We keep losing jobs in wet machining cells: loading, deburring and small grinding work, where coolant and grit get into everything. I want our own six-axis robot arm for that, sealed to IP67 and good for 0 to 40 °C. It should carry 7 kg at the tool flange and reach 920 mm from the base axis to the wrist centre. We'd sell about 400 a year as a mid-priced machine, so cost matters, but a leak in the field costs us more.

It stands on the floor or on a machine table. Two people have to lift it, so keep it under 60 kg. Gaps between machines are tight: base and shoulder, with every cover and fitting, may be 280 mm wide at most. The base has to turn at least 150° each way. The three big joints need 280°/s or more, and the wrist joints 400°/s. It should come back to a point within ±0.03 mm. The foot goes on four M12 bolts on a 200 mm square, and the tool face is ISO 9409-1-50-7-M6. Our existing cabinet has six 200 V servo drives. Customers also want two 4 mm air lines and ten signal wires at the forearm, with nothing hanging outside for swarf to catch.

If control is lost at full speed with the load on, the three big joints must still be stopped by the arm itself. Whatever that uses up should be replaceable from outside. We're a small robot builder with our own machine shop and assembly hall. At this volume I won't pay for permanent moulds or dies for our own parts.

## Design

## What full reach asks of the joints

The links are 30 mm forward, 450 mm of upper arm, then 440 mm along and 35 mm up to the wrist centre. Stretched, that is 30 + 450 + √(440² + 35²) = 921 mm. The flange lies 87 mm further out.

With the arm level, the load alone puts 7 × 9.81 × 0.978 = 67 Nm on axis 2. With the links I estimate 165 Nm there and 60 Nm on axis 3. These two cases size the big drives. The other hard case is a runaway at full speed with the load on.

## Where drives and lines go

| Choice | Options | Decision |
|---|---|---|
| Drive 2 | beside the shoulder, or inside its drum | Motor, plate and reducer are 192 mm long in line. Beside even a 90 mm drum that makes 282 mm before covers. Inside, the shoulder is 229 mm across. |
| Elbow and wrist joints | held on one side, or in a fork | One side needs a hollow reducer to pass the lines. A fork puts a solid drive on the left and a hollow stub on the right. |
| Gearing | planetary or strain-wave | One arcminute of backlash is 0.27 mm at 921 mm, against ±0.03 mm asked. Strain-wave. |
| Large links | milled from solid, or sand-cast | The upper arm needs a block of at least 595 × 166 × 137 mm, or 37 kg. Sand casting needs only patterns and core boxes. |

The forks are closed by bolted cheeks on the right at shoulder and elbow, so each link slides in sideways. The support bearings float on their stubs with 0.03 mm of play. The reducer's crossed-roller bearing alone locates the link.

## Six drives

Rated torque is motor torque × reduction × 0.75, or 0.55 on axis 4, whose hollow-shaft seals drag. It is capped by what the reducer bears. On axis 2 that gives 3.18 × 80 × 0.75 = 191 Nm.

| Axis | Motor | Reduction | Rated / peak, Nm | Speed | Need |
|---|---|---|---|---|---|
| 1 | 750 W | belt 48:30, 50 | 140 / 281 | 380°/s | about 14 kg m²: full speed in 0.33 s at peak |
| 2 | 1000 W | 80 | 191 / 395 | 320°/s | holds 165 Nm |
| 3 | 400 W | belt 1:1, 80 | 76 / 178 | 390°/s | holds 60 Nm |
| 4 | 150 W | belt 34:22, 51 | 20.7 / 44 | 490°/s | 12.8 Nm |
| 5 | 100 W | belt 30:22, 50 | 16.3 / 39 | 565°/s | 12.8 Nm |
| 6 | 100 W | 50 | 11 / 23 | 815°/s | 6.9 Nm |

The wrist figures count the load alone, centred 100 mm beyond the flange, or 100 mm beside axis 6. The fastest motor turns at 815 / 6 × 50 = 6,790 rpm, of 7,000 allowed. Reducer 4 carries the whole forearm on one bearing. I estimate 150 Nm of tilt with that far load, against 187 Nm rated.

A sealed arm has no air flow, so motor heat leaves through metal. Motor 1 sits on an 8 mm aluminium plate with four aluminium pillars, and motor 4 on a bracket with two broad legs.

## Stopping a runaway

A rigid stop that gave 1 mm would see 380 kN on axis 1. Rubber would throw the arm back. Annealed 304 yields and keeps the energy. The figures below include the energy of the spinning drives.

- **Axis 1, about 380 J.** A milled endless band, 6 mm thick and 20 mm high, rolls round its two bends. At a flow stress of 420 MPa its plastic moment is 420 × 20 × 6² / 4 = 75.6 Nm. On an 11 mm mean radius the force is 2 × 75.6 / 0.011 = 13.7 kN, so 30 mm of stroke takes 412 J. The range of ±170° leaves 20° between its ends, so one band serves both.
- **Axis 2, about 280 J.** A tube of Ø20 × 2.5, 100 mm long, at each end is flattened by the arm. I estimate 290 J.
- **Axis 3, about 100 J.** The same tube, 40 mm long, takes about 107 J.

That leaves only 4 to 8% in hand, and annealed steel varies by more. On axis 1 a motor still pushing at its peak adds 281 × 0.03 / 0.115 = 73 J, with the band's peg 115 mm from the axis, and that is more than the band has left. On axes 2 and 3, flattening a tube by 12 mm adds at least 395 × 0.012 / 0.114 = 42 J and 178 × 0.012 / 0.157 = 14 J, with the force on the rear tubes 114 and 157 mm from the axis. They have about 10 and 7 J left, so all three joints miss if their motors still push. The arm's weight adds about 165 × 0.012 / 0.114 = 17 J on axis 2, which therefore misses even with its motor off. The band must be taller, with the turret's lug raised to clear it, and the tubes thicker-walled, to sizes set by crush tests with the motors' push and the weight counted, and their seats and the cast lug must bear the force.

On axis 5 a hardened pin runs in a track in the wrist and meets a block of hard polyurethane at either end.

## Lines that twist inside

Five motor leads, a signal lead, two air tubes and an earth wire rise through the hollow reducer 1. Those that go further make a loop at each joint they cross, and pass through the stubs and the hollow reducer 4. The leads stand 360° of twist per metre. Axis 1 has at least 570 mm for 170°, or 298°/m. Axis 4 has 570 mm for 200°, or 351°/m. Clips and split grommets separate one joint's twist from the next. Ports on the base and outlets on the forearm serve the tool.

## Keeping coolant out

Joints 1 to 5 have lip seals on plated steel; joint 6 relies on its reducer's own output seal. Most flat machined joints close metal to metal on 1.5 mm O-rings in 1.15 mm grooves, a squeeze of 23%. Most cast covers lie on nitrile sheet. The shoulder cover has no screw over its crest, so it gets soft sponge and six metal stops that set the squeeze.

## Pieces and how they are made

| Pieces | Material | Process and what it asks |
|---|---|---|
| Base, turret, upper arm, arm cheek, elbow housing, forearm, wrist body, cast covers | aluminium A356 | Sand-cast, seats machined. Mostly 1.5° draft and 3 mm stock; walls 11 mm in the base, 7 in the upper arm, 5 in housing and forearm. The foundry heat-treats and impregnates. |
| Turret cheek, shoulder lid, carrier ring, motor plates 2, 5 and 6, motor bracket 4, guide tube 4 | aluminium 6061-T6 | Milled or turned |
| Base plates, motor plate 1, service bracket | aluminium 5052-H32 | Laser-cut, bent where needed |
| Pulleys | aluminium 6061-T6 | Turned, teeth milled, anodised |
| Stubs | steel 42CrMo4 | Turned, nickel-plated; shoulder stub ground |
| Tool flange | steel 42CrMo4 | Turned, drilled, black zinc |
| Steel buffers, cable clips | stainless 304 | Milled band, sawn tubes, bent sheet |
| Wrist buffers | TPU | Milled from plate |
| Guide tube 1 | acetal | Turned |
| Gaskets | nitrile sheet and sponge | Cut |

Motors with brakes and absolute encoders, reducers, belts, bearings, seals, plugs and fittings are bought. A battery pack and a small board in the base keep the encoders powered while the cabinet is off.

## Building it and getting back in

Reducer 1 goes under the turret, and both drop onto the base. The base is then turned over for motor 1 and its belt. The upper arm gets drives 2 and 3 on the bench, slides onto the turret's far cheek and is closed by the near one. Drive 4 is built and its belt tensioned before it enters the elbow. The lines are threaded before the arm cheek and forearm go on. Wrist, plugs, loops and covers follow.

## Check against the brief

| Target | Verdict |
|---|---|
| 7 kg | By estimate axis 2 holds it with 165 of 191 Nm at full reach. Not shown at 40 °C: motor 2's heat, sealed in its drum, has to be worked out |
| 920 mm | Met: 921 mm |
| Under 60 kg | Met at the specified 53 kg; first arm to be weighed |
| 280 mm wide | Met facing forward: about 251 mm over foot and port caps. Plugs in use may stand only 33 mm off the port plate, so short or angled ones must be chosen. As the base turns, the shoulder sweeps a circle of about 315 mm, a miss if it must turn within a 280 mm gap. Can your gaps be wider there? |
| Base 150° each way | Met: 170° |
| 280 and 400°/s | Met by gearing: slowest are 320 and 490°/s |
| ±0.03 mm | To be tested |
| IP67, 0 to 40 °C | To be tested, with seal wear in gritty coolant |
| Foot, tool face, cabinet voltage | Met: four 13.5 mm holes on a 200 mm square, seven M6 on a 50 mm circle, six 200 V motors |
| Air and signals, nothing outside | Met: two 4 mm tubes and ten wires run inside to the forearm |
| Big joints stopped at full speed | Missed on all three if their motors still push; otherwise to be tested on axes 1 and 3, and missed on axis 2, whose tubes have only about 4% in hand. All need the stronger buffers |
| Used-up parts changed from outside | Met for the steel buffers, screwed on outside; missed if a reducer is harmed |
| No permanent moulds or dies | Met: sand moulds, the rest machined, cut or bent |
| Mid price | Not costed; due before release |

Trade-offs and open points:

- Fast work at full reach needs a lower duty, since axis 2 already holds 86% of its rated torque.
- After a full-speed crash on axis 2 or 3, the reducer and support bearing must be inspected, and belt 3 too. To spare them, the tubes must also be wider, for a longer stroke at a lower force; what the reducers survive has to be worked out, and both axes lose some range. A crash on axis 1 slows the load at 13,700 × 0.115 / 17.3 × 1.008 = 92 m/s², where 17.3 kg m² includes the spinning drives. The load alone then tilts reducer 4 by 7 × 92 × 0.36 = 232 Nm, against 187 rated, so it needs a stronger bearing or a softer stop.
- Axes 4 and 6 have only the controller's limits. Past them axis 4 overtwists its lines, so it still needs a stop.
- The axis 5 blocks are changed with the wrist out of its fork, and a crash there briefly twists the lead slightly past its rating.
- On a wall, axis 1 would exceed its rated torque at full load and reach.
- Belt 1 is reached from below, so the arm must come off its bolts. It has no lifting eyes and is lifted folded, in a sling. A sling can slip, so the arm needs threaded points for eyes above its folded centre of gravity, with sealed plugs. Their places have to be worked out: beside reducer 3 the upper arm has only 11 mm of wall for a thread, and lines from the shoulder could rub on the elbow.
- A small pore may form in a thick corner of the forearm's right jaw, so the first castings are X-rayed there.

The model below still has the old buffers, a reducer 4 that a crash overloads, no stop on axis 4 and no lifting points. All four must be put right before any arm is released.

design.py (build123d, millimetres) builds the pieces and their assembly, and ends with product, the parts list, where each made piece names the folder of its shop programs. Its other words: bodies: what moves as one, the first standing still; joins: how the copies of a body hold; joints: a tree, each at 0 in the pose drawn; couples: gears, screws, belts and cables; cables: drawn only; order: each copy with the way it comes from, and how far; show: about six seconds of the product at work; stands: false if it is held, hung or bolted down; mounted: what a wall, door or bench holds; yearly: how many are made in a year; spec: the ratings, loads, sizes and flows of such a product; drives: what moves each axis; tools: tool points with their payload. Part 1 of 5:

FILE: design.py
"""Sealed six-axis industrial arm: 7 kg payload, 920 mm reach, 53 kg, IP67.

The robot faces +X. The drives lie on its left (+Y); the harness runs under bolted cheeks on its right (-Y).
Each casting is drawn in the frame of its link: base and turret on the floor, the upper arm on axis 2,
the elbow housing on axis 3, forearm and wrist on the wrist centre.
"""
from bisect import bisect
from collections import namedtuple
from functools import cache
from itertools import accumulate
from math import acos, asin, atan2, copysign, cos, degrees, dist, pi, radians, sin, tan

from build123d import *


# ================================================================ sizes
# ---------------------------------------------------------------- axes
SHOULDER_X, SHOULDER_Z = 30, 395
ARM_LENGTH = 450
ELBOW_OFFSET = 35
FOREARM_LENGTH = 440
FLANGE_X = 87
LEAN = 5
SHOULDER, ELBOW, AXIS_4 = (SHOULDER_X, SHOULDER_Z), (0, ARM_LENGTH), (0, ELBOW_OFFSET)

ON_FLOOR = Location()
ON_ARM = Pos(SHOULDER_X, 0, SHOULDER_Z) * Rot(0, -LEAN, 0)
ON_ELBOW = ON_ARM * Pos(0, 0, ARM_LENGTH) * Rot(0, LEAN, 0)
ON_WRIST = ON_ELBOW * Pos(FOREARM_LENGTH, 0, ELBOW_OFFSET)

# ---------------------------------------------------------------- shop sizes
DRAFT, SEAM_DRAFT = 1.5, 1.1
STOCK = 3  # on the faces of a casting that are machined
END_STOCK = 4.5  # at the parting, on an end face that needs draft
PRINT, COVER_PRINT = 25, 8  # length of a core print
COVER_WALL = 4
GASKET_T, GASKET = 1, 0.8  # nitrile sheet, free and squeezed
SPONGE_T, SPONGE = 1.5, 1  # closed-cell nitrile sponge, free and squeezed
CORD, GROOVE_W, GROOVE_H = 1.5, 2, 1.15  # O-rings and their grooves
LEAD_IN, PIN_LEAD_IN = 0.5, 0.3
EDGE_BREAK = 0.3  # on the open edges of milled faces; it isn't drawn
RAMP, RAMP_ANGLE = 1.5, 30  # the longer lead-in of a bore that an O-ring passes
CORD_STRETCH = 0.02  # an O-ring in an outside groove is so much smaller than the groove's bottom
BLEND, SMALL_BLEND, CAST_EDGE = 4, 3, 2  # cast radii
SEAM = 0.5  # between the milled end of a cover or cheek and its milled step
MARK_D, MARK_H, MARK_BACK = 3, 1.2, 5  # zero marks: a dimple on each side of a joint, so far from its seam; they meet at the axis's zero
PILOT_PLAY = 0.04  # comes off a spigot
CLOSE_PLAY, LARGE_D = 0.02, 120  # where a reducer and a support bearing share an axis; the larger spigots of axis 2 are ground to g6, at the usual play
SEAT_TIGHT, SEAL_TIGHT = 0.02, 0.3  # interference of a bearing's outer ring and of a rubber-cased seal
STUB_PLAY = 0.03  # a support bearing floats on its greased stub, and the reducer's bearing alone locates the link
RUN_GAP = 1.5  # round a pulley in a cover
ADJUST, ADJUST_1, ADJUST_4 = 1.5, 3, 1  # each way in a belt's tensioning slots
DOWEL_D, DOWEL_L, PIN_D, PIN_L, DOWEL_TIGHT = 6, 12, 3, 8, 0.02
PIN_FLOAT = 0.5  # each way, in the slot that takes the second dowel of a pair
Thread = namedtuple("Thread", "pitch core clear head button socket")
METRIC = {3: Thread(0.5, 2.5, 3.4, 5.5, 5.7, 2.5), 4: Thread(0.7, 3.3, 4.5, 7, 7.6, 3), 5: Thread(0.8, 4.2, 5.5, 8.5, 9.5, 4),
          6: Thread(1, 5, 6.6, 10, 10.5, 5), 8: Thread(1.25, 6.8, 9, 13, 14, 6), 12: Thread(1, 11, 13.5, 18, 21, 10)}  # M12 is the fine thread
Ring = namedtuple("Ring", "bore od width")
WASHERS = {"Washer M4": Ring(4.3, 9, 0.8), "Washer M6": Ring(6.4, 12, 1.6), "Washer M8": Ring(8.4, 16, 1.6),
           "Wide washer M4": Ring(4.3, 12, 1), "Wide washer M5": Ring(5.3, 15, 1.2), "Wide washer M6": Ring(6.4, 18, 1.6), "Sealing washer M4": Ring(4.1, 7.2, 1)}

# ---------------------------------------------------------------- bought drives
# The motors have the standard 40, 60 and 80 mm faces, ordered with tapped flanges.
# An angled plug sends its lead off at cord degrees from the shaft's way; without that angle the plug is straight.
Motor = namedtuple("Motor", "frame corner stator brake brake_d encoder encoder_d pilot pcd holes screw shaft shaft_l key key_top cord")
MOTOR_750 = Motor(80, 104, 58, 36, 76, 24, 60, 70, 90, 4, 6, 19, 35, 6, 12, 90)
MOTOR_1000 = MOTOR_750._replace(stator=70, cord=-90)
MOTOR_400 = Motor(60, 80, 58, 32, 58, 22, 50, 50, 70, 4, 4, 14, 30, 5, 9, 0)
MOTOR_100 = Motor(40, 52, 42, 25, 39, 18, 34, 30, 46, 2, 4, 8, 20, 0, 3.5, None)  # a flat in place of the key
MOTOR_150 = MOTOR_100._replace(stator=54, cord=180)
MOTOR_PILOT_H = 2.5
PLUG_D, PLUG_L, PLUG_H, PLUG_NOSE, PLUG_BEAD = 14, 18, 13, (9, 4), 0.4  # length to the cord grip's end, and height of an angled plug

# A reducer's z runs from its input face to its output face. Units 1 to 4 follow the usual frames 32, 25 and 20; the wrist units
# have short-cup gear sets 20 and 17 in housings sized to the wrist. Each is greased, and has an oil seal on its input side
# and on its output bearing; where the cup is open to the output face, an O-ring inside the screws closes it
Reducer = namedtuple("Reducer", "flange flange_h body body_h out length cup race pcd angles screw out_pcd out_count out_screw centre")
EIGHT, TWELVE = range(0, 360, 45), range(0, 360, 30)
REDUCER_1 = Reducer(142, 17, 110, 33, 142, 50, 82, 14, 99, TWELVE, 6, 132, 12, 5, 36)  # hat type: the wide flange is the output
REDUCER_2 = Reducer(138, 28, 113, 46, 80, 50, 82, 14, 125, TWELVE, 6, 60, 10, 8, 30)
REDUCER_3 = Reducer(107, 16, 86, 42, 62, 46, 62, 14, 96, EIGHT, 5, 42, 8, 8, 20)
# Hat type, held by its wide flange. Its bearing takes 187 N m of tilt. With axes 1 and 3 both at their peaks the stretched
# forearm asks 135 with 7 kg on the flange, and 150 with that load 100 further out.
REDUCER_4 = Reducer(90, 22, 64, 22, 50, 38, 51, 12, 78, TWELVE, 4, 32, 8, 4, 19)
REDUCER_5 = Reducer(70, 5, 58, 19.5, 46, 22.5, 51, 6, 64, [30 + 37.5 * k for k in range(9)], 3, 27, 6, 5, 12)
REDUCER_6 = Reducer(63, 17, 48, 22.5, 38, 25, 43, 6.5, 55, [a + b for a in range(0, 360, 90) for b in (-15, 15)], 3, 22, 6, 4, 13)
INPUT_BOSS_4, FLAT_5 = (40, 11), 31  # the boss holds the input shaft's bearing; the flat on flange 5 clears the cover's front screw
HAT_4_BRIM, HAT_4_TEETH, HAT_4_STEP, LEG_TAP = 11, (17, 24), (56, 27), 9
FLANGE_3_TAP = 12.5  # blind, since the flange's other face gets wet
PILOT_H, WRIST_PILOT_H = 3.5, 2.5  # how deep an output flange sits in its link

Belt = namedtuple("Belt", "pitch width back pitch_line groove_r groove_h tip_r face flange_t rim")
HTD_5M, HTD_3M = Belt(5, 9, 1.7, 0.57, 1.65, 2.15, 0.5, 11, 1.5, 2.5), Belt(3, 6, 1.2, 0.38, 1.05, 1.25, 0.3, 7.5, 1, 1.5)
# A pulley has two set screws in its hub; one without a hub is keyed, and drawn against a shoulder by a screw in the shaft's end.
Pulley = namedtuple("Pulley", "belt teeth bore key key_top screw hub_d hub_l screw_l recess", defaults=[0, 0, 0, 0])
PULLEY_1 = Pulley(HTD_5M, 48, 45, 0, 22, 4, 60, 8, 6)
MOTOR_PULLEY_1 = Pulley(HTD_5M, 30, MOTOR_750.shaft, MOTOR_750.key, MOTOR_750.key_top, 4, 38, 8, 6)
PULLEY_3 = Pulley(HTD_5M, 24, 14, 5, 9, 6, recess=4)
MOTOR_PULLEY_3 = Pulley(HTD_5M, 24, MOTOR_400.shaft, MOTOR_400.key, MOTOR_400.key_top, 4, 32, 8, 6)
PULLEY_4 = Pulley(HTD_3M, 34, 25, 0, 12, 3, 33, 7, 4)
PULLEY_5 = Pulley(HTD_3M, 30, 10, 3, 6.2, 4, recess=3)
SMALL_PULLEY = Pulley(HTD_3M, 22, MOTOR_100.shaft, 0, MOTOR_100.key_top, 3, 17, 6, 4)
SPAN_1, SPAN_3, SPAN_4, SPAN_5 = 101.5, 190, 31, 132  # belts 400-5M, 500-5M, 147-3M and 342-3M

SEAL_1, SEAL_2, SEAL_3, SEAL_4, SEAL_5 = Ring(142, 158, 7), Ring(138, 152, 7), Ring(86, 100, 7), Ring(50, 62, 6), Ring(58, 72, 5)
INPUT_SEAL_2, INPUT_SEAL_6 = Ring(30, 42, 6), Ring(12, 22, 4)
STUB_SEAL_2, STUB_SEAL_3, STUB_SEAL_5 = Ring(110, 126, 6), Ring(45, 58, 6), Ring(40, 52, 5)
BEARING_2, BEARING_3, BEARING_5 = Ring(110, 126, 8), Ring(45, 58, 7), Ring(40, 52, 7)
END_CAP = Ring(0, 42, 6)

# ---------------------------------------------------------------- base
FOOT, FOOT_R, FOOT_H = 248, 42, 15
DATUM_X, DATUM_W, DATUM_H, RELIEF_W, RELIEF_H = 127, 168, 17.5, 100, 2
ANCHORS, ANCHOR_D, ANCHOR_SEAT, ANCHOR_Z = 200, 13.5, 26, 13  # four M12 bolts on a square
FOOT_PINS, FOOT_PIN_D, FOOT_PIN_H = [(72, 110), (-72, -110)], 8, 9  # two H7 holes from below put the robot back in its place
BARREL_R, BARREL_TOP_R, BASE_H, BASE_WALL = 112, 107, 192, 11
BOX_X, BOX_W, BOX_H, BOX_LEAN, BOX_R = -205, 136, 188, 6, 12
PORT_Y, PORT_Z, PORT_LEAN = -116, 76, 3.5
PORT_W, PORT_H, PORT_R, PLATE_T = 108, 134, 9, 4
PORT_WINDOW, REAR_WINDOW = (76, 112), (70, 120)
PORT_SCREWS, PORT_DIMPLE = [(x, z) for x in (-46, 46) for z in (-59, 0, 59)], (48, 48)
CAP_D, PORT_HOLE, PORTS = 29, 25, [(18, -2.5 + 34.5 * k) for k in (-1, 1, 0)]  # capped M25 x 1.5 ports: air, air and signals for the tool
COLLAR_D, COLLAR_Z, DECK_Z, DECK_HOLE, ROOF_Z = 172, 222, 170, 86, 176
REDUCER_1_Z, BELT_1_Z = 182, 153
BOTTOM_Z, BOTTOM_RIM, BOTTOM_OUTLINE = 7, 15, [(0, 0, 108), (-99, 84, -20), (-180, 43, 20), (-180, -43, 20), (-99, -84, -20)]
REAR_Z, REAR_W, REAR_H, REAR_T = 94, 100, 150, 5  # connector plate
REAR_SCREWS = [(y, z) for y in (-43, 43) for z in (-68, 0, 68)]
CONNECTOR, CONNECTOR_HOLES, CONNECTOR_CUT = (43, 113, 27), (32, 103), (35, 86)  # size 16B bulkhead housing
# The plate and its stout pillars are aluminium, and lead motor 1's heat into the base at about 1 K/W.
MOTOR_1_Z, PLATE_1_T, PILLAR_FLATS, PILLARS = 134, 8, 14, [(x, y) for x in (-20, 12) for y in (-61, 61)]
GAUGE_HOLE, GAUGE_AT = 14, (-50, 31)  # a belt gauge reaches belt 1 through the plate
PLATE_1 = [(32, 38, 10), (15, 61, 12), (-23, 61, 12), (-95, 65, -20), (-136, 36, 8), (-136, -36, 8), (-95, -65, -20), (-23, -61, 12), (15, -61, 12), (32, -38, 10)]
# The service bracket faces the port plate, so that battery, board and harness clip are reached through its window.
SERVICE_Y, SERVICE_X, SERVICE_Z, SERVICE_T, SERVICE_R, SERVICE_FOOT = -43.5, 42, 28, 5, 7.5, 23
SERVICE_WINDOW, SERVICE_WINDOW_AT = (25, 54), (-16.5, 82)
BOARD, BOARD_HOLES, BOARD_AT, BOARD_T, STANDOFF_H = (44, 56), (36, 48), (18.5, 88), 1.6, 8
PLUG_IN, PLUG_OUT = -16, 16  # the two sockets, along the board
BATTERY, BATTERY_AT, EARTH_AT = (52, 32, 17), (3, 38), (-30, 44)

# ---------------------------------------------------------------- turret and shoulder
SKIRT_Z, SKIRT_R = 195, 106.5
NECK_X, LEDGE_Z, BRIDGE_Z = 71, 247, 288
SHOULDER_R = 83
DRUM_Y, CHEEK_Y, CHEEK_OUT_Y = 60, 61, 78
# Outlines are rows of circles (x, z, radius) joined by tangents; a negative radius is a hollow.
CREST, NAPE, THROAT = (*SHOULDER, SHOULDER_R), (200 - NECK_X, 290, 200), (NECK_X + 40, 293, -40)
TURRET_SIDE = [CREST, NAPE, (-NECK_X - 54, 272, -54), (-135, SKIRT_Z + 5.5, 9), (135, SKIRT_Z + 5.5, 9), (NECK_X + 54, 272, -54), THROAT]
KEYHOLE = [CREST, NAPE, (6 - NECK_X, 230, 6), (NECK_X - 6, 230, 6), THROAT]
CHEEK = [CREST, NAPE, (2 - NECK_X, LEDGE_Z + 2.5, 2), (NECK_X - 2, LEDGE_Z + 2.5, 2), THROAT]
# height, depth, crown, edge radius
DOME_ROWS = [(LEDGE_Z + 1.5, 27, 24.5, 4), (285, 27, 24.5, 4), (305, 30, 23, 7), (325, 37, 14, 11), (345, 41, 5, 14), (370, 42, 2, 14), (SHOULDER_Z, 42, 2, 14)]
# The cover has no screw over its crest, so it lies on sponge, and is drawn down on a stop round each screw.
DOME_STOP_W, DOME_STOP_STOCK = 8, 2.2
FAR_DOME_ROWS = [(LEDGE_Z - 1, 27, 24.5, 4), (285, 27, 24.5, 4), (310, 27.5, 19, 7), (335, 28, 8, 12), (360, 28, 2, 14), (SHOULDER_Z, 28, 2, 14)]
LUG, LUG_W = [(102, 200, 2), (129, 200, 2), (129, 209, 2), (111, 219, 2), (102, 219, 2)], 15
WINDOW_2, WINDOW_2_Z = (54, 22), 267.5
REDUCER_2_Y, PLATE_2_T, OUTPUT_2_SEAT = 40, 12, 96.5
LID_Y, LID_D, LID_T, LID_RECESS, LID_PCD = 103, 116, 6, 3.6, 102  # far shoulder cover
Stub = namedtuple("Stub", "bore flange flange_t length pcd count screw cord")
STUB_2, STUB_3, STUB_5 = Stub(100, 132, 8, 23, 121, 8, 4, 109.5), Stub(38, 84, 4, 21.5, 76, 8, 3, 66.5), Stub(33, 64, 3, 25, 56, 4, 3, 47.5)
STUB_5_PILOT = 42
SNOUT_D, SNOUT_L, SNOUT_LIP, GROMMET_3 = 44, 30, (28, 2), (32, 10)  # stub 3 reaches into the elbow and holds the harness there in a grommet

# ---------------------------------------------------------------- upper arm
ELBOW_R, ARM_Y, ARM_EDGE, ARM_WALL = 62, 100, 8, 7
ARM_SIDE = [(0, 0, SHOULDER_R - 1), (148, 150, -125), (320, 225, -300), (*ELBOW, ELBOW_R), (330, 350, 400), (-568, 190, -500)]
ARM_FLANK = [(46, -100, 10), (553, 105, -500), (ARM_Y - 300, 400, 300), (ARM_Y - 12, 540, 10)]
FORK_Y, FORK_Z = 60, 298
# The fork widens toward the rear, where the elbow folds into it.
FORK = {100: [(1, FORK_Z + 42, 42), (FORK_Y - 110, 400, 110), (FORK_Y - 10, 560, 10)], -110: [(12, FORK_Z + 45, 45), (FORK_Y - 110, 369, 110), (FORK_Y - 10, 560, 10)]}
SPLIT_Y, SPLIT_Z, HORN_Z, HORN_SLOPE = -50, 180, 328, 10  # where the bolted cheek meets the arm
CAP_Y, CAP_Z = -90, 357  # where the elbow cover meets that cheek
BELT_CASE_Y, BELT_COVER_H, BELT_COVER_R = 77, 20, 9
BELT_CASE = [(*ELBOW, ELBOW_R - 1), (330, 350, 398.5), (-50, 236, 17), (-8, 233, 14), (206, 245, -200), (-10, 395, 59)]
SCOOP_ANGLE, SCOOP_AT, SCOOP_Z, SCOOP_R = 44, 61, 250, 200  # the belt cover follows the arm's waist, but its foot stands 7 proud to cover the motor's screws
REDUCER_3_Y, MOTOR_3_Y, MOTOR_3_TURN, BELT_3_Y = 66, 60, -8.5, 79
BAY_3, BAY_3_AT = (73, 68), (-23.5, 260)  # motor 3's seat, and the mouth of the cheek's cable way
WINDOW_3, WINDOW_3_AT = (73, 88), (-23.5, 250)  # it reaches down to the motor's plug and the harness clip
BAY_3_RELIEF = 2.5  # the upper rear corner of seat and window stands back, so that the motor slides to the slack end of its slots
CLIP_3_Y, CLIP_3_AT, CLIP_RIB = -11, (-12, 218), (36, 14, 7.5)  # the clip's screw, on a rib of the front wall
LOOP_ROOM = [(*ELBOW, 49), (-43, 379, 11), (22, 379, 11)]  # for the harness, under the elbow cover
LOOP_FLOOR_Y, LOOP_STEP, LOOP_STEP_AT = -79, (40, 40), (-29, 392)  # a milled step eases the harness up to that floor

# ---------------------------------------------------------------- elbow housing
HOUSING_Y, HOUSING_REAR, HOUSING_END, HOUSING_WALL = 58, -66, 164, 5
# x, half width, bottom, top, fullness; the neck is slim, to fold into the fork's root
ELBOW_ROWS = [(HOUSING_REAR - END_STOCK, 54, -32, 77, 3), (-30, 56, -40, 90, 2.9), (15, 57, -45, 100, 2.8), (65, 56, -43, 104, 2.7),
              (105, 53.5, -33, 100, 2.5), (140, 53, -23, 92, 2.15), (HOUSING_END + END_STOCK, 53, -18, 88, 2)]
ELBOW_CAP_H = 12
RING_D, RING_L, RING_PCD, RING_SCREWS = 105, 17, 96.5, 12
REDUCER_4_X, MOTOR_4_X, MOTOR_4_TURN, BRACKET_4_T, BELT_4_X = 146, 105, 90, 5, 116.75  # motor 4 lies over the axis, in the housing's hump
# Its bracket stands on the reducer on two broad aluminium legs, which lead the motor's heat to the housing at about 1 K/W.
LEGS_4, LEG_GAP, LEG_END = [(8, -29.5), (8, 29.5)], 41, 24  # x runs from the axis through the motor's shaft
OUTPUT_3_SEAT, HOUSING_SIDE, HOUSING_HOLE = 14, -44, 60

# ---------------------------------------------------------------- forearm and wrist
ROOT_X, ROOT_R, TIP_R, FOREARM_WALL = -258.5, 51.5, 44, 5
# x, half width and half height at the crease, half width and half height over the crowns
FOREARM_ROWS = [(ROOT_X - END_STOCK, 36.4, 36.4, ROOT_R, ROOT_R), (-245, 37, 37, ROOT_R, ROOT_R), (-205, 47, 42.5, 58.5, 51.5), (-160, 56, 47, 66.5, 51.5),
                (-110, 57, 47.5, 68, 50.5), (-50, 54.5, 44.5, 67, 47), (0, 53, 42, 65.5, TIP_R)]
SLOT_Y, SLOT_X, SLOT_R = 37, -101, 14
JAW_Y, JAW_X = 36, -44  # the fork is milled where the wrist runs in it
SIDE_Y, SIDE_X = 48, -163  # where the forearm covers lie
ROOT_SEAT, ROOT_HOLE, CHAMBER_Y = -248.5, 24, 45
OUTLETS, OUTLET_Z, OUTLET_WALL, OUTLET_SEAT = [(-228, 0), (-208, 0), (-185, 0)], 50, 8, 18  # M12 x 1 on top: air, air and signals for the tool
MOTOR_5_Y, PLATE_5, BELT_5_Y = 39, (42, 70, 5), 51.25
WRIST_R, WRIST_Y, WAIST_R, WAIST_Y, NOSE_D, NOSE_X = 40, 35, 37, 25, 63, 43
TAIL_D, TAIL_X, OUTPUT_5_SEAT, PLATE_6_T = 45, -48, 23.5, 7
PLATE_6_PINS = [(0, -27), (0, 27)]
FLANGE_T, FLANGE_PCD, FLANGE_RECESS, FLANGE_RECESS_H = 14, 50, 31.5, 8.5  # ISO 9409-1-50-7-M6, with its 63 h8 rim

# ---------------------------------------------------------------- end stops
# Just past each end of their ranges, axes 1 to 3 meet a steel buffer. It yields, and is renewed after a crash.
# That of axis 1 is an endless band, held by a tab in a bed on the rear box. The turret's lug drives its peg either way, and its two bends roll.
BAND_X, BAND_Z, BAND_H, BAND_T, BAND_R, BAND_STRAIGHT = -123, 176, 20, 6, 14, 60
PEG_D, PEG_W, PEG_H, PEG_BLEND, PEG_STROKE = 12, 18, 16, 4.5, 30
TAB_L, TAB_W, TAB_BLEND, TAB_GRIP = 28, 18, 5.5, 12  # its screw lies so far behind the band's middle
BED_PLAY, BED_FLOOR, TAB_BOSS = 0.2, 5, 23
# Those of axes 2 and 3 are tubes across the joint, which the next link flattens: a centre (x, z), the lean of the seat toward the front, and a length.
Buffer = namedtuple("Buffer", "at lean length")
BUFFER_D, BUFFER_WALL, SHOULDER_BUFFER_L, ELBOW_BUFFER_L = 20, 2.5, 100, 40
SHOULDER_BUFFERS = {"front": Buffer((64, 291), 35, SHOULDER_BUFFER_L), "rear": Buffer((-60, 290.5), -15, SHOULDER_BUFFER_L)}  # on the turret's bridge
ELBOW_BUFFERS = {"front": Buffer((20, 313), 60, ELBOW_BUFFER_L), "rear": Buffer((-85, 283), -30, ELBOW_BUFFER_L)}  # in and behind the fork's root
BUFFER_PITCH, BUFFER_GRIP, BUFFER_ACCESS = 0.6, 2.2, 8  # the screws lie inside the tube, that share of its length apart
SEAT_W, SEAT_END, SEAT_FLARE, POST_L, POST_FLARE = 26, 3, 20, 60, 7  # cast seats, sunk in the bridge and raised on the arm
CRADLE_W, CRADLE_H, CRADLE_PLAY = 7.4, 1, 0.8  # a shallow trough in each seat locates its tube
POST_PRINT, POST_PRINT_AT, POST_PRINT_Y = (50, 120, 8), (-80, 260), 38  # the fork's core reaches round the rear post
LIP_AT, LIP_W, LIP_R, LIP_L, LIP_SLOPE = (-54, FORK_Z), 92, 35, 28, 22  # the fork's rear lip gives the elbow room to brake
ARM_PADS, NOSE_PAD = [(98, 127, 80), (-142, 116, 80)], (145, -73, 60)  # these circles swell the walls inward where the buffers meet them
# On axis 5 a pin in the forearm's near jaw runs in a track in the wrist's side, and meets a block of hard polyurethane in either end of it.
STOP_PIN_D, STOP_PIN_L, STOP_PIN_TAP, STOP_PIN_SPOT = 8, 18, (5, 8), 12  # ISO 8735, with a thread to pull it by
TRACK_R, TRACK_W, TRACK_H, TRACK_END = 32.5, 9, 9, 21  # its round ends are centred so many degrees from the nose, clear of reducer 6's screws
BLOCK_W, BLOCK_T, BLOCK_TIGHT, BLOCK_BLEND, BLOCK_CORNER = 7, 7, 0.08, 4.5, 1
BLOCK_HEAD, BLOCK_ARC = 2, 15.5  # in degrees from the centre of the track's end: where the head's flanks end, and the face

# ---------------------------------------------------------------- harness
Tube = namedtuple("Tube", "od bore length flange flange_t fit")
TUBE_1, TUBE_4 = Tube(34, 29, 102, 56, 3, -0.2), Tube(18, 16, 71, 26, 10, -CLOSE_PLAY)  # each flange lies in its reducer's output, where the next link traps it
TUBE_4_END_PLAY = 0.15  # the forearm seats on the reducer, and the grommet keeps the tube from rattling
THICK_LEAD, THIN_LEAD, AIR_TUBE, SQUEEZE = 8, 5.5, 4, 0.5  # a clip or grommet squeezes a lead by this, and lets an air tube slide
LINES = {2: THICK_LEAD, 3: THICK_LEAD, 4: THIN_LEAD, 5: THIN_LEAD, 6: THIN_LEAD, "signals": THIN_LEAD, "air 1": AIR_TUBE, "air 2": AIR_TUBE}  # a number is a motor's lead
LANES = {3: -20.5, "air 1": -14, 4: -9, 5: -3, 6: 3, "signals": 9, "air 2": 14, 2: 20.5}  # where each line lies under a clip
# From the upper arm's clip to the elbow the lines lie in three rows and two layers.
BUNDLE = {"air 1": (-5.5, -2.75), "air 2": (-5.5, 2.75), 4: (-1, -2.75), 6: (-1, 2.75), 5: (4.5, -2.75), "signals": (4.5, 2.75)}
IN_GROMMET_3 = {line: (1.3 * layer, -1.3 * row) for line, (row, layer) in BUNDLE.items()}  # x and z
IN_GROMMET_4, GROMMET_4_R = {"signals": 90, "air 1": 19, 5: 309, 6: 231, "air 2": 161}, 5  # round the axis
Clip = namedtuple("Clip", "span height width")
WIDE_CLIP, NARROW_CLIP, CLIP_T, CLIP_FOOT = Clip(50, THICK_LEAD - SQUEEZE, 12), Clip(12, THIN_LEAD - SQUEEZE, 10), 1, 11
P_CLIP, P_CLIP_FOOT = Ring(16, 20.5, 12), (15.5, 1.6)  # from its screw to its middle, and the thickness under the screw
PAD_L = 32  # a rubber pad presses the thin leads under a wide clip


# ================================================================ sketches and lofts
class Seat(namedtuple("Seat", "plane side")):
    """A drawing plane, and the side from which a tool or a part comes to it."""

    @property
    def way(self):
        return self.plane.z_dir * self.side

    @property
    def back(self):
        return Seat(self.plane, -self.side)

    def raised(self, by):
        return Seat(self.plane.offset(by * self.side), self.side)

    def at(self, point=(0, 0), turn=0):
        """The frame of a part that stands at that point with its z toward the tool."""
        return Plane(self.plane.from_local_coords((*point, 0)), self.plane.x_dir * cos(radians(turn)) + self.plane.y_dir * sin(radians(turn)), self.way)


def top(z):
    return Seat(Plane.XY.offset(z), 1)


def under(z):
    return top(z).back


def right(y):
    """Drawn in X and Z."""
    return Seat(Plane.XZ.offset(-y), 1)


def left(y):
    return right(y).back


def front(x):
    """Drawn in Y and Z."""
    return Seat(Plane.YZ.offset(x), 1)


def rear(x):
    return front(x).back


def polar(r, angle, centre=(0, 0)):
    return centre[0] + r * cos(radians(angle)), centre[1] + r * sin(radians(angle))


def ring_of(pcd, count, start=0, centre=(0, 0)):
    return [polar(pcd / 2, start + 360 * k / count, centre) for k in range(count)]


def corners(w, h, centre=(0, 0)):
    return [(centre[0] + a * w / 2, centre[1] + b * h / 2) for a, b in ((1, 1), (-1, 1), (-1, -1), (1, -1))]


def hull(circles, inset=0):
    """The face inside tangents laid anticlockwise round circles (x, y, r)."""
    circles = [(x, y, r - inset) for x, y, r in circles]
    pairs = list(zip(circles, circles[1:] + circles[:1]))
    normals = [degrees(atan2(b[1] - a[1], b[0] - a[0]) - acos((a[2] - b[2]) / dist(a[:2], b[:2]))) for a, b in pairs]
    edges = []
    for (a, b), before, after in zip(pairs, normals[-1:] + normals, normals):
        sweep = (after - before) % 360 if a[2] > 0 else -((before - after) % 360)
        edges.append(Edge.make_three_point_arc(*(polar(a[2], before + sweep * k / 2, a) for k in range(3))))
        edges.append(Edge.make_line(polar(a[2], after, a), polar(b[2], after, b)))
    return Face(Wire(edges))


def oblong(w, h, r, centre=(0, 0)):
    return hull([(x, y, r) for x, y in corners(w - 2 * r, h - 2 * r, centre)])


def disc(d, centre=(0, 0)):
    return Face(Wire.make_circle(d / 2, Plane((*centre, 0))))


def slot(point, angle, d, start, end):
    return hull([(*polar(start, angle, point), d / 2), (*polar(end, angle, point), d / 2)])


def both_sides(circles):
    return circles + [(-x, y, r) for x, y, r in circles[::-1]]


def span(face, y):
    """Where a sketch begins and ends at the height y."""
    box = (face & Edge.make_line((-999, y), (999, y))).bounding_box()
    return box.min.X, box.max.X


def prism(seat, face, length, taper=0):
    """A sketch drawn out from a seat; a taper narrows it on the way."""
    length *= seat.side
    if not taper:
        return Solid.extrude(seat.plane * face, seat.plane.z_dir * length)
    upright = Solid.extrude_taper(face if face.normal_at().Z > 0 else -face, (0, 0, abs(length)), taper)
    return (upright if length > 0 else upright.mirror(Plane.XY)).transform_shape(seat.plane.reverse_transform)


def drafted(face, y0, y1):
    """A side view drawn out from y0 to y1, with draft both ways from the parting at y = 0."""
    return prism(right(0), face, -y0, DRAFT).fuse(prism(left(0), face, y1, DRAFT))


def drawn_in(y):
    """How much a drafted wall has come in at y."""
    return abs(y) * tan(radians(DRAFT))


def block(x, y, z):
    return Solid.make_box(x[1] - x[0], y[1] - y[0], z[1] - z[0], Plane((x[0], y[0], z[0])))


def turned(profile, plane=Plane.XY):
    """A profile of (diameter, height) corners, revolved about the plane's normal."""
    face = Face(Wire.make_polygon([(d / 2, 0, z) for d, z in profile]))
    return Solid.revolve(face, 360, Axis.Z).transform_shape(plane.reverse_transform)


def stepped(seat, centre, *rows):
    """A solid of revolution on a seat, through (diameter, height) corners."""
    return turned([(0, rows[0][1]), *rows, (0, rows[-1][1])], seat.at(centre))


def even(rows, count):
    """Rows at even steps, on curves that pass through the given ones and never overshoot them."""
    rates = [[(v - u) / (b[0] - a[0]) for u, v in zip(a, b)] for a, b in zip(rows, rows[1:])]
    slopes = [rates[0], *([2 * p * q / (p + q) if p * q > 0 else 0 for p, q in zip(a, b)] for a, b in zip(rates, rates[1:])), rates[-1]]
    out = []
    for i in range(count):
        x = rows[0][0] + (rows[-1][0] - rows[0][0]) * i / (count - 1)
        k = min(bisect([r[0] for r in rows], x), len(rows) - 1) - 1
        h = rows[k + 1][0] - rows[k][0]
        t = (x - rows[k][0]) / h
        out.append([(1 + 2 * t) * (1 - t) ** 2 * a + t * (1 - t) ** 2 * h * p + t * t * (3 - 2 * t) * b + t * t * (t - 1) * h * q
                    for a, b, p, q in zip(rows[k], rows[k + 1], slopes[k], slopes[k + 1])])
    return out


def oval(x, half, z0, z1, n):
    """A full oval across X; n = 2 is an ellipse."""
    turns = [k * pi / 240 for k in range(241)]
    fine = [Vector(x, half * (sin(t) ** (2 / n) if 0 < k < 240 else 0), (z0 + z1) / 2 + (z1 - z0) / 2 * copysign(abs(cos(t)) ** (2 / n), cos(t))) for k, t in enumerate(turns)]
    run = [0, *accumulate((b - a).length for a, b in zip(fine, fine[1:]))]
    spots = [(bisect(run, s := run[-1] * k / 12) - 1, s) for k in range(1, 12)]
    points = [fine[0], *(fine[i] + (fine[i + 1] - fine[i]) * ((s - run[i]) / (run[i + 1] - run[i])) for i, s in spots), fine[-1]]
    ways = [Vector(0, way, -tan(radians(DRAFT))) * (run[-1] / 12) for way in (1, -1)]
    side = Edge.make_spline(points, ways, parameters=list(range(13)), scale=False)
    return Wire([side, side.mirror(Plane.XZ)])


def crowned(x, y, z, crown_y, crown_z):
    """Four arcs across X that meet in creases at (y, z)."""
    creases = [(x, a, b) for a, b in corners(2 * y, 2 * z)]
    crowns = [(x, 0, crown_z), (x, -crown_y, 0), (x, 0, -crown_z), (x, crown_y, 0)]
    return [Edge.make_three_point_arc(a, m, b) for a, m, b in zip(creases, crowns, creases[1:] + creases[:1])]


def arch(x0, x1, depth, crown, r, wall, below):
    """A cover's section in the XY plane: two drafted walls, two edge radii and a crown, over a rim at y = 0."""
    mid, half, slope = (x0 + x1) / 2, (x1 - x0) / 2, radians(DRAFT)
    big = (half * half + crown * crown) / (2 * crown)
    reach = half - r - depth * tan(slope) * (1 - crown / depth)
    tilt = asin(reach / (big - r))
    centre = (reach, depth - big + (big - r) * cos(tilt))
    r = max(r - wall, 1.5)
    if wall:
        reach, big = half - wall - r - depth * tan(slope) * (1 - crown / depth), big - wall
        tilt = asin(reach / (big - r))
        centre = (reach, depth - wall - big + (big - r) * cos(tilt))
    a, m, b = (polar(r, t, centre) for t in (DRAFT, (DRAFT + 90 - degrees(tilt)) / 2, 90 - degrees(tilt)))
    foot = (a[0] + (a[1] + below) * tan(slope), -below)
    right, left = ([(mid + s * x, y) for x, y in (foot, a, m, b)] for s in (1, -1))
    return Wire([Edge.make_line(*right[:2]), Edge.make_three_point_arc(*right[1:]), Edge.make_three_point_arc(right[3], (mid, depth - wall), left[3]),
                 Edge.make_three_point_arc(*left[:0:-1]), Edge.make_line(left[1], left[0]), Edge.make_line(left[0], right[0])])


def round_end(section, keep, axis):
    """Closes a loft: the half of its last section inside keep, swung half a turn about the axis."""
    return Solid.revolve((Face(section) & keep).face(), 180, axis)


# ================================================================ machined features
Cut = namedtuple("Cut", "kind seat solids sizes")
REACH = 70  # a cut clears so much above its floor


def faced(seat):
    return Cut("face", seat, [prism(seat, oblong(1400, 1400, 1), 8)], {})


def pocket(seat, *outlines, height=REACH):
    """Clears the outlines down to the seat."""
    return Cut("pocket", seat, [prism(seat, face, height) for face in outlines], dict(outlines=outlines, height=height))


def bored(seat, centre, d, depth, fit=True, ramp=False):
    """A round seat under a machined face; a fit has a lead-in, which is a ramp where an O-ring passes it."""
    lead, angle = (RAMP, RAMP_ANGLE) if ramp else (LEAD_IN, 45)
    mouth = [(d + 2 * lead * tan(radians(angle)), 0), (d, -lead)] if fit else [(d, 0)]
    return Cut("bore", seat, [stepped(seat, centre, *mouth, (d, -depth))], dict(centre=centre, d=d, depth=depth, fit=fit, lead=lead, angle=angle))


def back_faced(seat, centre, d, hole):
    """A seat on the far side of a wall, cut through the hole in it."""
    return Cut("back", seat.back, [stepped(seat, centre, (d, 0), (d, 6))], dict(centre=centre, d=d, hole=hole))


def point_of(d):
    return d / 2 / tan(radians(70))


def drilled(seat, points, d, depth):
    return Cut("drill", seat, [stepped(seat, p, (d, 0), (d, -depth), (0.01, -depth - point_of(d))) for p in points], dict(points=points, d=d, depth=depth))


def marked(seat, point):
    """A zero mark in the surface at that seat."""
    depth = MARK_H + MARK_D / 2 / tan(radians(59))
    return Cut("mark", seat, [stepped(seat, point, (MARK_D, 2), (MARK_D, -MARK_H), (0.01, -depth))], dict(point=point))


def reamed(seat, points, d, depth):
    rows = [(d + 2 * PIN_LEAD_IN, 0), (d, -PIN_LEAD_IN), (d, -depth), (d - 0.2, -depth), (d - 0.2, -depth - 1), (0.01, -depth - 1 - point_of(d - 0.2))]
    return Cut("ream", seat, [stepped(seat, p, *rows) for p in points], dict(points=points, d=d, depth=depth))


def doweled(seat, hole, other, d, depth):
    """The slot for the other dowel of a pair, H7 wide. It points at the reamed hole, so it clocks the piece whatever their distance."""
    ends = [polar(by, degrees(atan2(other[1] - hole[1], other[0] - hole[0])), other) for by in (-PIN_FLOAT, PIN_FLOAT)]
    circles = [(*end, d / 2) for end in ends]
    solids = [prism(seat, hull(circles), -depth), prism(seat, hull(circles, -PIN_LEAD_IN), -PIN_LEAD_IN, 45)]
    return Cut("slot", seat, solids, dict(ends=ends, d=d, depth=depth))


def tapped(seat, points, m, depth):
    core, hole = METRIC[m].core, depth + 2 * METRIC[m].pitch
    rows = [(m, 0), (m, -depth), (core, -depth), (core, -hole), (0.01, -hole - point_of(core))]
    return Cut("tap", seat, [stepped(seat, p, *rows) for p in points], dict(points=points, d=m, depth=depth, hole=hole))


def grooved(seat, circles):
    """An O-ring's groove in a face, along that outline."""
    band = hull(circles, -GROOVE_W / 2) - hull(circles, GROOVE_W / 2) if len(circles) > 1 else disc(2 * circles[0][2] + GROOVE_W) - disc(2 * circles[0][2] - GROOVE_W)
    return Cut("groove", seat, [prism(seat, band.face(), -GROOVE_H)], dict(circles=circles))


def machine(cuts):
    for cut in cuts:
        add(cut.solids, mode=Mode.SUBTRACT)


class Screws(namedtuple("Screws", "body frame seat points m length grip head washer", defaults=["Screw", None])):
    """A group of screws: their heads or washers bear on seat, and grip further down they enter their threads."""

    @property
    def kind(self):
        return f"{self.head} M{self.m}x{self.length}"

    @property
    def washer_kind(self):
        return self.washer and f"{self.washer} M{self.m}"

    @property
    def lift(self):
        return WASHERS[self.washer_kind].width if self.washer else 0

    def threads(self):
        return tapped(self.seat.raised(-self.grip), self.points, self.m, self.length - self.lift - self.grip + 1.5 * METRIC[self.m].pitch)

    def holes(self, wall=None, from_behind=False):
        wall = wall or self.grip
        return drilled(self.seat.raised(-wall).back if from_behind else self.seat, self.points, METRIC[self.m].clear, wall + 0.5)

    def counterbores(self):
        return pocket(self.seat, *[disc(METRIC[self.m].head + 1, p) for p in self.points], height=self.m + 2)

    def slots(self, angle, adjust=ADJUST):
        return [slot(p, angle, METRIC[self.m].clear, -adjust, adjust) for p in self.points]


def notches(spots, d):
    """Pockets round screws (x, z, angle), open toward that angle."""
    return [slot(spot[:2], spot[2], d, 0, 14) for spot in spots]


def round_stop(spot, d, r=9):
    """The circles that lead an outline in round a screw (x, z, angle) and out again, and leave a tongue of that width."""
    mouth, angle = polar(14, spot[2], spot), spot[2]
    return [(*polar(d / 2 + r, angle - 90, mouth), r), (*spot[:2], -d / 2), (*polar(d / 2 + r, angle + 90, mouth), r)]


def flat(spots):
    return [spot[:2] for spot in spots]


def on_circle(centre, r, *angles):
    return [(*polar(r, angle, centre), angle) for angle in angles]


def bolt_circle(reducer, centre=(0, 0), turn=0):
    return [polar(reducer.pcd / 2, angle + turn, centre) for angle in reducer.angles]


def output_circle(reducer, centre=(0, 0), turn=0):
    return ring_of(reducer.out_pcd, reducer.out_count, turn, centre)


def on_drive_4(points):
    """Points of motor bracket 4, as they lie in the elbow housing."""
    return [polar(y, MOTOR_4_TURN + 90, polar(x, MOTOR_4_TURN, AXIS_4)) for x, y in points]


def motor_circle(motor, centre=(0, 0), turn=0):
    return ring_of(motor.pcd, motor.holes, 45 + turn, centre)


def round_window(size, centre, grow=0):
    """The circles of a window with well rounded corners."""
    r = min(min(size) / 2, 11)
    return [(x, y, r + grow) for x, y in dict.fromkeys(corners(size[0] - 2 * r, size[1] - 2 * r, centre))]


def round_motor_3(size, centre, grow=0):
    """The circles of such a window, with its upper rear corner relieved."""
    ahead, (x, z, r), *lower = round_window(size, centre, grow)
    return [ahead, (x - BAY_3_RELIEF, z, r), *lower]


def teeth_z(pulley):
    return pulley.hub_l + pulley.belt.flange_t


def pulley_l(pulley):
    return teeth_z(pulley) + pulley.belt.face

def past_belt(pulley):
    """How far a pulley's flanged end stands from its belt."""
    return (pulley.belt.face - pulley.belt.width) / 2 + teeth_z(pulley)


def recess_y(pulley, belt_y):
    return belt_y + pulley.belt.width + past_belt(pulley) - pulley.recess


def buffer_seat(buffer):
    """The face that a tube lies on; its x runs along the tube, and its y outward."""
    (x, z), (along, up) = buffer.at, polar(1, 90 - buffer.lean)
    return Seat(Plane((x, 0, z), (0, -copysign(1, buffer.lean), 0), (along, 0, up)), 1).raised(-BUFFER_D / 2)


def buffer_holes(length):
    return [(side * BUFFER_PITCH * length / 2, 0) for side in (-1, 1)]


def buffer_screws(body, frame, buffer):
    return Screws(body, frame, buffer_seat(buffer).raised(BUFFER_GRIP), buffer_holes(buffer.length), 4, 10, BUFFER_GRIP, "Thread lock button screw")


def band_outline(x=0, travel=(0, 0)):
    """The circles round the band and its tab, with its middle at x; travel lengthens it to the right and to the left."""
    root_x, root_y = x - BAND_R - TAB_BLEND, TAB_W / 2 + TAB_BLEND
    return [(x, -BAND_STRAIGHT / 2 - travel[0], BAND_R), (x, BAND_STRAIGHT / 2 + travel[1], BAND_R), (root_x, root_y, -TAB_BLEND), (x - TAB_L, 0, TAB_W / 2), (root_x, -root_y, -TAB_BLEND)]


# ================================================================ where things sit
PORT = Seat(Plane((0, PORT_Y, PORT_Z), (1, 0, 0), (0, -cos(radians(PORT_LEAN)), sin(radians(PORT_LEAN)))), 1)
REAR = Seat(Plane((BOX_X + REAR_Z * tan(radians(BOX_LEAN)), 0, REAR_Z), (0, -1, 0), (-cos(radians(BOX_LEAN)), 0, sin(radians(BOX_LEAN)))), 1).raised(-1.5)
MOTOR_1_AT = (-SPAN_1, 0)
MOTOR_3_AT = polar(SPAN_3, 270 + MOTOR_3_TURN, ELBOW)
MOTOR_4_AT, SOCKET_4_TURN = polar(SPAN_4, MOTOR_4_TURN, AXIS_4), MOTOR_4_TURN + 90
MOTOR_5_AT = (-SPAN_5, 0)
OUTPUT_1_Z = REDUCER_1_Z + REDUCER_1.length
MOTOR_2_Y, OUTPUT_2_Y = REDUCER_2_Y - PLATE_2_T, REDUCER_2_Y + REDUCER_2.length
OUTPUT_3_Y = REDUCER_3_Y - REDUCER_3.length
OUTPUT_4_X = REDUCER_4_X + REDUCER_4.length - FOREARM_LENGTH
REDUCER_5_Y = CHAMBER_Y + REDUCER_5.flange_h
OUTPUT_5_Y = REDUCER_5_Y - REDUCER_5.length
REDUCER_6_X = NOSE_X + PLATE_6_T
OUTPUT_6_X = REDUCER_6_X + REDUCER_6.length
SEAL_3_Y, STUB_SEAL_3_Y = REDUCER_3_Y - REDUCER_3.flange_h - 1, -FORK_Y - 2.5
SNOUT_Y = -HOUSING_Y + STUB_3.flange_t + SNOUT_L
SERVICE = right(SERVICE_Y)
TAB_AT = (BAND_X - TAB_L, 0)
STOP_PIN_AT, TRACK_FLOOR = (-TRACK_R, 0), right(TRACK_H - WRIST_Y)
TURRET_CORD = [(x, z, 8) for x, z in corners(78, 14, (0, WINDOW_2_Z))]  # round the window and the cheek's four screws
ARM_CORD = round_motor_3(WINDOW_3, WINDOW_3_AT, 3)
# The base's plates and the flat elbow cover are drawn down metal to metal, each on an O-ring inside its screws
ELBOW_CORD = [(x, z, r + 3) for x, z, r in LOOP_ROOM]
PORT_CORD, REAR_CORD = round_window(PORT_WINDOW, (0, 0), 3), round_window(REAR_WINDOW, (0, 0), 3)
BOTTOM_CORD = [(x, y, r - BOTTOM_RIM + 4.5) for x, y, r in BOTTOM_OUTLINE]
SHAFT_SHORT = 0.3  # a shaft ends so far under the washer that clamps its pulley

DOME_SPOTS = [*on_circle(SHOULDER, SHOULDER_R - 6.5, 0, 180), (68, 310, -25), (-62.5, 310, 175), (63, 254.5, -50), (-63, 254.5, 230)]
LOW_CHEEK_SPOTS, HIGH_CHEEK_SPOTS = [(11, 196, 0), (-59, 196, 180)], [(22, 307, 0), (-61, 301, 180)]
ELBOW_SPOTS = [*on_circle(ELBOW, ELBOW_R - 6, 35, 115, 165), (51, 418, -15), (39, 366, -15), (-60.5, 415, 175), (-64, 366, 180)]
BELT_SPOTS = [*on_circle(ELBOW, ELBOW_R - 6, 22, 112), (-61.5, 400, 175), (41.5, 386, -10), (-63.5, 318, 180), (11.5, 310, -20), (-28, 224.5, 270), (-56, 458, 170)]
SIDE_SPOTS = [(-150, 42.5, 90), (-150, -42.5, 270), (-48, 39.5, 90), (-48, -39.5, 270), (38.5, 0, 0)]
CAP_SPOTS = [(38, 62, 45), (-38, 62, 135), (-38, -17, 225), (38, -17, 315)]
BOTTOM_SCREWS = [*[polar(102, a) for a in (0, 45, 90, 130, -45, -90, -130)], *[(x, side * y) for x, y in ((-135, 57.5), (-190, 53)) for side in (-1, 1)], (-194.5, 0)]
TURRET_DOWELS, ARM_DOWELS = [(-55, 273), (55, 273)], [(-25, 192), (-20, 310)]
CLIP_1_AT, CLIP_2_AT, CLIP_5_AT, TURRET_EARTH_AT = (-35, 82), (0, 315), (-102, -20), (48, 300)


def clip_screws(clip, centre=(0, 0), turn=0):
    return ring_of(clip.span + 2 * CLIP_T + 3 + CLIP_FOOT, 2, turn, centre)


SCREWS = {
    "ring 1": Screws("base", ON_FLOOR, under(DECK_Z), bolt_circle(REDUCER_1), 6, 20, REDUCER_1_Z - DECK_Z),
    "output 1": Screws("turret", ON_FLOOR, under(OUTPUT_1_Z - REDUCER_1.flange_h), output_circle(REDUCER_1), 5, 25, REDUCER_1.flange_h),
    "plate 1": Screws("base", ON_FLOOR, under(MOTOR_1_Z), PILLARS, 6, 20, PLATE_1_T, washer="Washer"),
    "motor 1": Screws("base", ON_FLOOR, top(MOTOR_1_Z + PLATE_1_T), motor_circle(MOTOR_750, MOTOR_1_AT), 6, 16, PLATE_1_T),
    "service": Screws("base", ON_FLOOR, under(MOTOR_1_Z - SERVICE_T), [(x, SERVICE_Y + SERVICE_FOOT - 6) for x in (-28, 28)], 4, 12, SERVICE_T),
    "clip 1": Screws("base", ON_FLOOR, SERVICE.raised(CLIP_T), clip_screws(WIDE_CLIP, CLIP_1_AT, 90), 4, 6, CLIP_T),
    "board": Screws("base", ON_FLOOR, SERVICE.raised(STANDOFF_H + BOARD_T), corners(*BOARD_HOLES, BOARD_AT), 3, 6, BOARD_T),
    "battery": Screws("base", ON_FLOOR, SERVICE.raised(2), ring_of(BATTERY[0] + 8, 2, 0, BATTERY_AT), 3, 6, 2),
    "earth": Screws("base", ON_FLOOR, under(MOTOR_1_Z - 1), [EARTH_AT], 4, 8, 1),
    "bottom plate": Screws("base", ON_FLOOR, under(BOTTOM_Z - PLATE_T), BOTTOM_SCREWS, 4, 10, PLATE_T, "Button screw"),
    "port plate": Screws("base", ON_FLOOR, PORT.raised(PLATE_T), PORT_SCREWS, 4, 10, PLATE_T, "Button screw"),
    "rear plate": Screws("base", ON_FLOOR, REAR.raised(REAR_T), REAR_SCREWS, 4, 12, REAR_T, "Button screw"),
    "connector": Screws("base", ON_FLOOR, REAR.raised(REAR_T + 4), corners(*CONNECTOR_HOLES), 4, 10, 4, "Button screw", "Sealing washer"),
    "buffer": Screws("base", ON_FLOOR, top(BAND_Z + TAB_GRIP), [TAB_AT], 8, 25, TAB_GRIP),
    "motor 2": Screws("upper arm", ON_ARM, left(REDUCER_2_Y - 6.5), motor_circle(MOTOR_1000), 6, 16, PLATE_2_T - 6.5),
    "ring 2": Screws("upper arm", ON_ARM, left(REDUCER_2_Y + REDUCER_2.flange_h), bolt_circle(REDUCER_2), 6, 50, REDUCER_2.flange_h + PLATE_2_T),
    "cam 2": Screws("input 2", ON_ARM, left(MOTOR_2_Y + MOTOR_1000.shaft_l + 3), [(0, 0)], 6, 12, 3),
    "output 2": Screws("turret", ON_FLOOR, left(OUTPUT_2_SEAT), output_circle(REDUCER_2, SHOULDER), 8, 20, OUTPUT_2_SEAT - OUTPUT_2_Y, washer="Washer"),
    "lid": Screws("turret", ON_FLOOR, left(LID_Y + 3), ring_of(LID_PCD, 4, 45, SHOULDER), 4, 10, 3, "Button screw"),
    "stub 2": Screws("upper arm", ON_ARM, right(-DRUM_Y + 4.2), ring_of(STUB_2.pcd, STUB_2.count), 4, 12, STUB_2.flange_t - 4.2),
    "turret cheek": Screws("turret", ON_FLOOR, right(-CHEEK_OUT_Y + 6.5), corners(76, 16, (0, WINDOW_2_Z)), 6, 20, CHEEK_OUT_Y - 6.5 - CHEEK_Y),
    "clip 2": Screws("turret", ON_FLOOR, right(-CHEEK_OUT_Y - CLIP_T), clip_screws(WIDE_CLIP, CLIP_2_AT), 4, 8, CLIP_T),
    "turret earth": Screws("turret", ON_FLOOR, right(-CHEEK_OUT_Y - 1), [TURRET_EARTH_AT], 4, 8, 1),
    "dome": Screws("turret", ON_FLOOR, right(-CHEEK_OUT_Y - 5), flat(DOME_SPOTS), 4, 12, 5),
    "ring 3": Screws("upper arm", ON_ARM, left(BELT_CASE_Y - 5), bolt_circle(REDUCER_3, ELBOW), 5, 16, BELT_CASE_Y - 5 - REDUCER_3_Y),
    "output 3": Screws("elbow", ON_ELBOW, right(OUTPUT_3_SEAT), output_circle(REDUCER_3), 8, 20, OUTPUT_3_Y - OUTPUT_3_SEAT, "Button screw"),
    "stub 3": Screws("elbow", ON_ELBOW, right(-HOUSING_Y), ring_of(STUB_3.pcd, STUB_3.count), 3, 10, STUB_3.flange_t),
    "motor 3": Screws("upper arm", ON_ARM, left(BELT_CASE_Y - 5), motor_circle(MOTOR_400, MOTOR_3_AT), 4, 20, BELT_CASE_Y - 5 - MOTOR_3_Y, washer="Washer"),
    "pulley 3": Screws("input 3", ON_ARM, left(recess_y(PULLEY_3, BELT_3_Y)), [ELBOW], PULLEY_3.screw, 12, SHAFT_SHORT, "Button screw", "Wide washer"),
    "low cheek": Screws("upper arm", ON_ARM, right(SPLIT_Y - 4), flat(LOW_CHEEK_SPOTS), 6, 16, 4),
    "high cheek": Screws("upper arm", ON_ARM, right(SPLIT_Y - 11), flat(HIGH_CHEEK_SPOTS), 6, 20, 11),
    "clip 3": Screws("upper arm", ON_ARM, right(CLIP_3_Y - P_CLIP_FOOT[1]), [CLIP_3_AT], 5, 10, P_CLIP_FOOT[1], "Button screw"),
    "elbow cover": Screws("upper arm", ON_ARM, right(CAP_Y - 3.5), flat(ELBOW_SPOTS), 3, 10, 3.5),
    "belt cover": Screws("upper arm", ON_ARM, left(BELT_CASE_Y + 5), flat(BELT_SPOTS), 4, 12, 5),
    "ring 4": Screws("elbow", ON_ELBOW, rear(REDUCER_4_X + 4.2), bolt_circle(REDUCER_4, AXIS_4, MOTOR_4_TURN), 4, 25, REDUCER_4.flange_h - 4.2),
    "carrier": Screws("elbow", ON_ELBOW, front(HOUSING_END + RING_L - 3.5), ring_of(RING_PCD, RING_SCREWS, 15, AXIS_4), 3, 20, RING_L - 3.5),
    "output 4": Screws("forearm", ON_WRIST, front(ROOT_SEAT), output_circle(REDUCER_4), 4, 16, ROOT_SEAT - OUTPUT_4_X),
    "bracket 4": Screws("elbow", ON_ELBOW, rear(MOTOR_4_X), on_drive_4(LEGS_4), 5, 50, REDUCER_4_X - MOTOR_4_X, washer="Wide washer"),
    "motor 4": Screws("elbow", ON_ELBOW, front(MOTOR_4_X + BRACKET_4_T), motor_circle(MOTOR_150, MOTOR_4_AT, SOCKET_4_TURN), 4, 10, BRACKET_4_T),
    "elbow cap": Screws("elbow", ON_ELBOW, rear(HOUSING_REAR - 5), flat(CAP_SPOTS), 4, 12, 5),
    "ring 5": Screws("forearm", ON_WRIST, left(REDUCER_5_Y), bolt_circle(REDUCER_5), 3, 10, REDUCER_5.flange_h, "Button screw"),
    "pulley 5": Screws("input 5", ON_WRIST, left(recess_y(PULLEY_5, BELT_5_Y)), [(0, 0)], PULLEY_5.screw, 8, SHAFT_SHORT, "Button screw", "Wide washer"),
    "output 5": Screws("wrist", ON_WRIST, right(OUTPUT_5_SEAT), output_circle(REDUCER_5), 5, 10, OUTPUT_5_Y - OUTPUT_5_SEAT, "Button screw"),
    "stub 5": Screws("forearm", ON_WRIST, right(-CHAMBER_Y - STUB_5.flange_t), ring_of(STUB_5.pcd, STUB_5.count, 45), 3, 8, STUB_5.flange_t, "Button screw"),
    "motor 5": Screws("forearm", ON_WRIST, left(MOTOR_5_Y + PLATE_5[2]), motor_circle(MOTOR_100, MOTOR_5_AT, 90), 4, 10, PLATE_5[2]),
    "plate 5": Screws("forearm", ON_WRIST, left(MOTOR_5_Y + PLATE_5[2]), corners(20, 59, MOTOR_5_AT), 4, 12, PLATE_5[2], washer="Washer"),
    "clip 5": Screws("forearm", ON_WRIST, right(-SIDE_Y - CLIP_T), clip_screws(NARROW_CLIP, CLIP_5_AT, 90), 4, 6, CLIP_T),
    "left cover": Screws("forearm", ON_WRIST, left(SIDE_Y + 3), flat(SIDE_SPOTS), 3, 8, 3),
    "right cover": Screws("forearm", ON_WRIST, right(-SIDE_Y - 3), flat(SIDE_SPOTS), 3, 8, 3),
    "motor 6": Screws("wrist", ON_WRIST, front(REDUCER_6_X - 4.2), motor_circle(MOTOR_100), 4, 10, PLATE_6_T - 4.2),
    "ring 6": Screws("wrist", ON_WRIST, front(REDUCER_6_X + REDUCER_6.flange_h), bolt_circle(REDUCER_6), 3, 30, REDUCER_6.flange_h + PLATE_6_T),
    "cam 6": Screws("input 6", ON_WRIST, front(NOSE_X + MOTOR_100.shaft_l + 2), [(0, 0)], 3, 8, 2),
    "flange": Screws("flange", ON_WRIST, front(FLANGE_X - FLANGE_RECESS_H), output_circle(REDUCER_6), 4, 10, FLANGE_X - FLANGE_RECESS_H - OUTPUT_6_X, "Button screw"),
    **{f"{end} buffer 2": buffer_screws("turret", ON_FLOOR, buffer) for end, buffer in SHOULDER_BUFFERS.items()},
    **{f"{end} buffer 3": buffer_screws("upper arm", ON_ARM, buffer) for end, buffer in ELBOW_BUFFERS.items()},
}


# ================================================================ castings
# Each has a skin, the cores that hollow it (with their prints), and a list of machined features.
def casting(skin, cores, cuts):
    with BuildPart() as part:
        add(skin)
        for core in cores:
            add(core, mode=Mode.SUBTRACT)
        machine(cuts)
    return part.part


def bosses(seat, spots, d, length):
    """Drafted columns of metal round screw pockets, thick at the seat."""
    return [prism(seat, face, length, DRAFT) for face in notches(spots, d)]


def face_on(shape, seat):
    return shape.faces().filter_by(lambda f: f.geom_type == GeomType.PLANE and abs(seat.plane.to_local_coords(f.center()).Z) < 0.01).sort_by(SortBy.AREA)[-1]


def edges_at(shape, *points):
    return [shape.edges().sort_by_distance(point)[0] for point in points]


def rounding(body, r, *points):
    """What a core must fill to round the edges that it leaves on a body."""
    return body - body.fillet(r, edges_at(body, *points))


def cover_cores(room, rim):
    """The room in a cover, with a print behind its cast rim."""
    room = room & prism(rim, oblong(1400, 1400, 1), 99)
    return [room.fuse(Solid.extrude(face_on(room, rim), -rim.way * COVER_PRINT))]


def above(seat, z, taper=SEAM_DRAFT):
    """What lies outside a side seat and above a seam, with draft on the seam."""
    return prism(seat, oblong(500, 400, 5, (0, z + 200)), 150, taper)


def between(x0, x1):
    """Trims a link to its length, with draft on both end faces."""
    return drafted(oblong(x1 - x0 - 0.2, 400, 5, ((x0 + x1) / 2, 0)), -99, 99)


def cradle(buffer):
    return prism(buffer_seat(buffer), oblong(buffer.length + 2 * CRADLE_PLAY, CRADLE_W, 1), CRADLE_H, -45)


def buffer_recess(buffer):
    """A seat sunk in a corner, open outward."""
    outline = oblong(buffer.length + 2 * SEAT_END, 2 * SEAT_W, BLEND, (0, SEAT_W / 2))
    return prism(buffer_seat(buffer).raised(CRADLE_H), outline, BUFFER_D, -SEAT_FLARE) + cradle(buffer)


def buffer_post(buffer):
    """A raised seat, which runs back into its wall."""
    outline = oblong(buffer.length + 2 * SEAT_END, SEAT_W, BLEND)
    return prism(buffer_seat(buffer).raised(CRADLE_H).back, outline, POST_L, -POST_FLARE) - cradle(buffer)
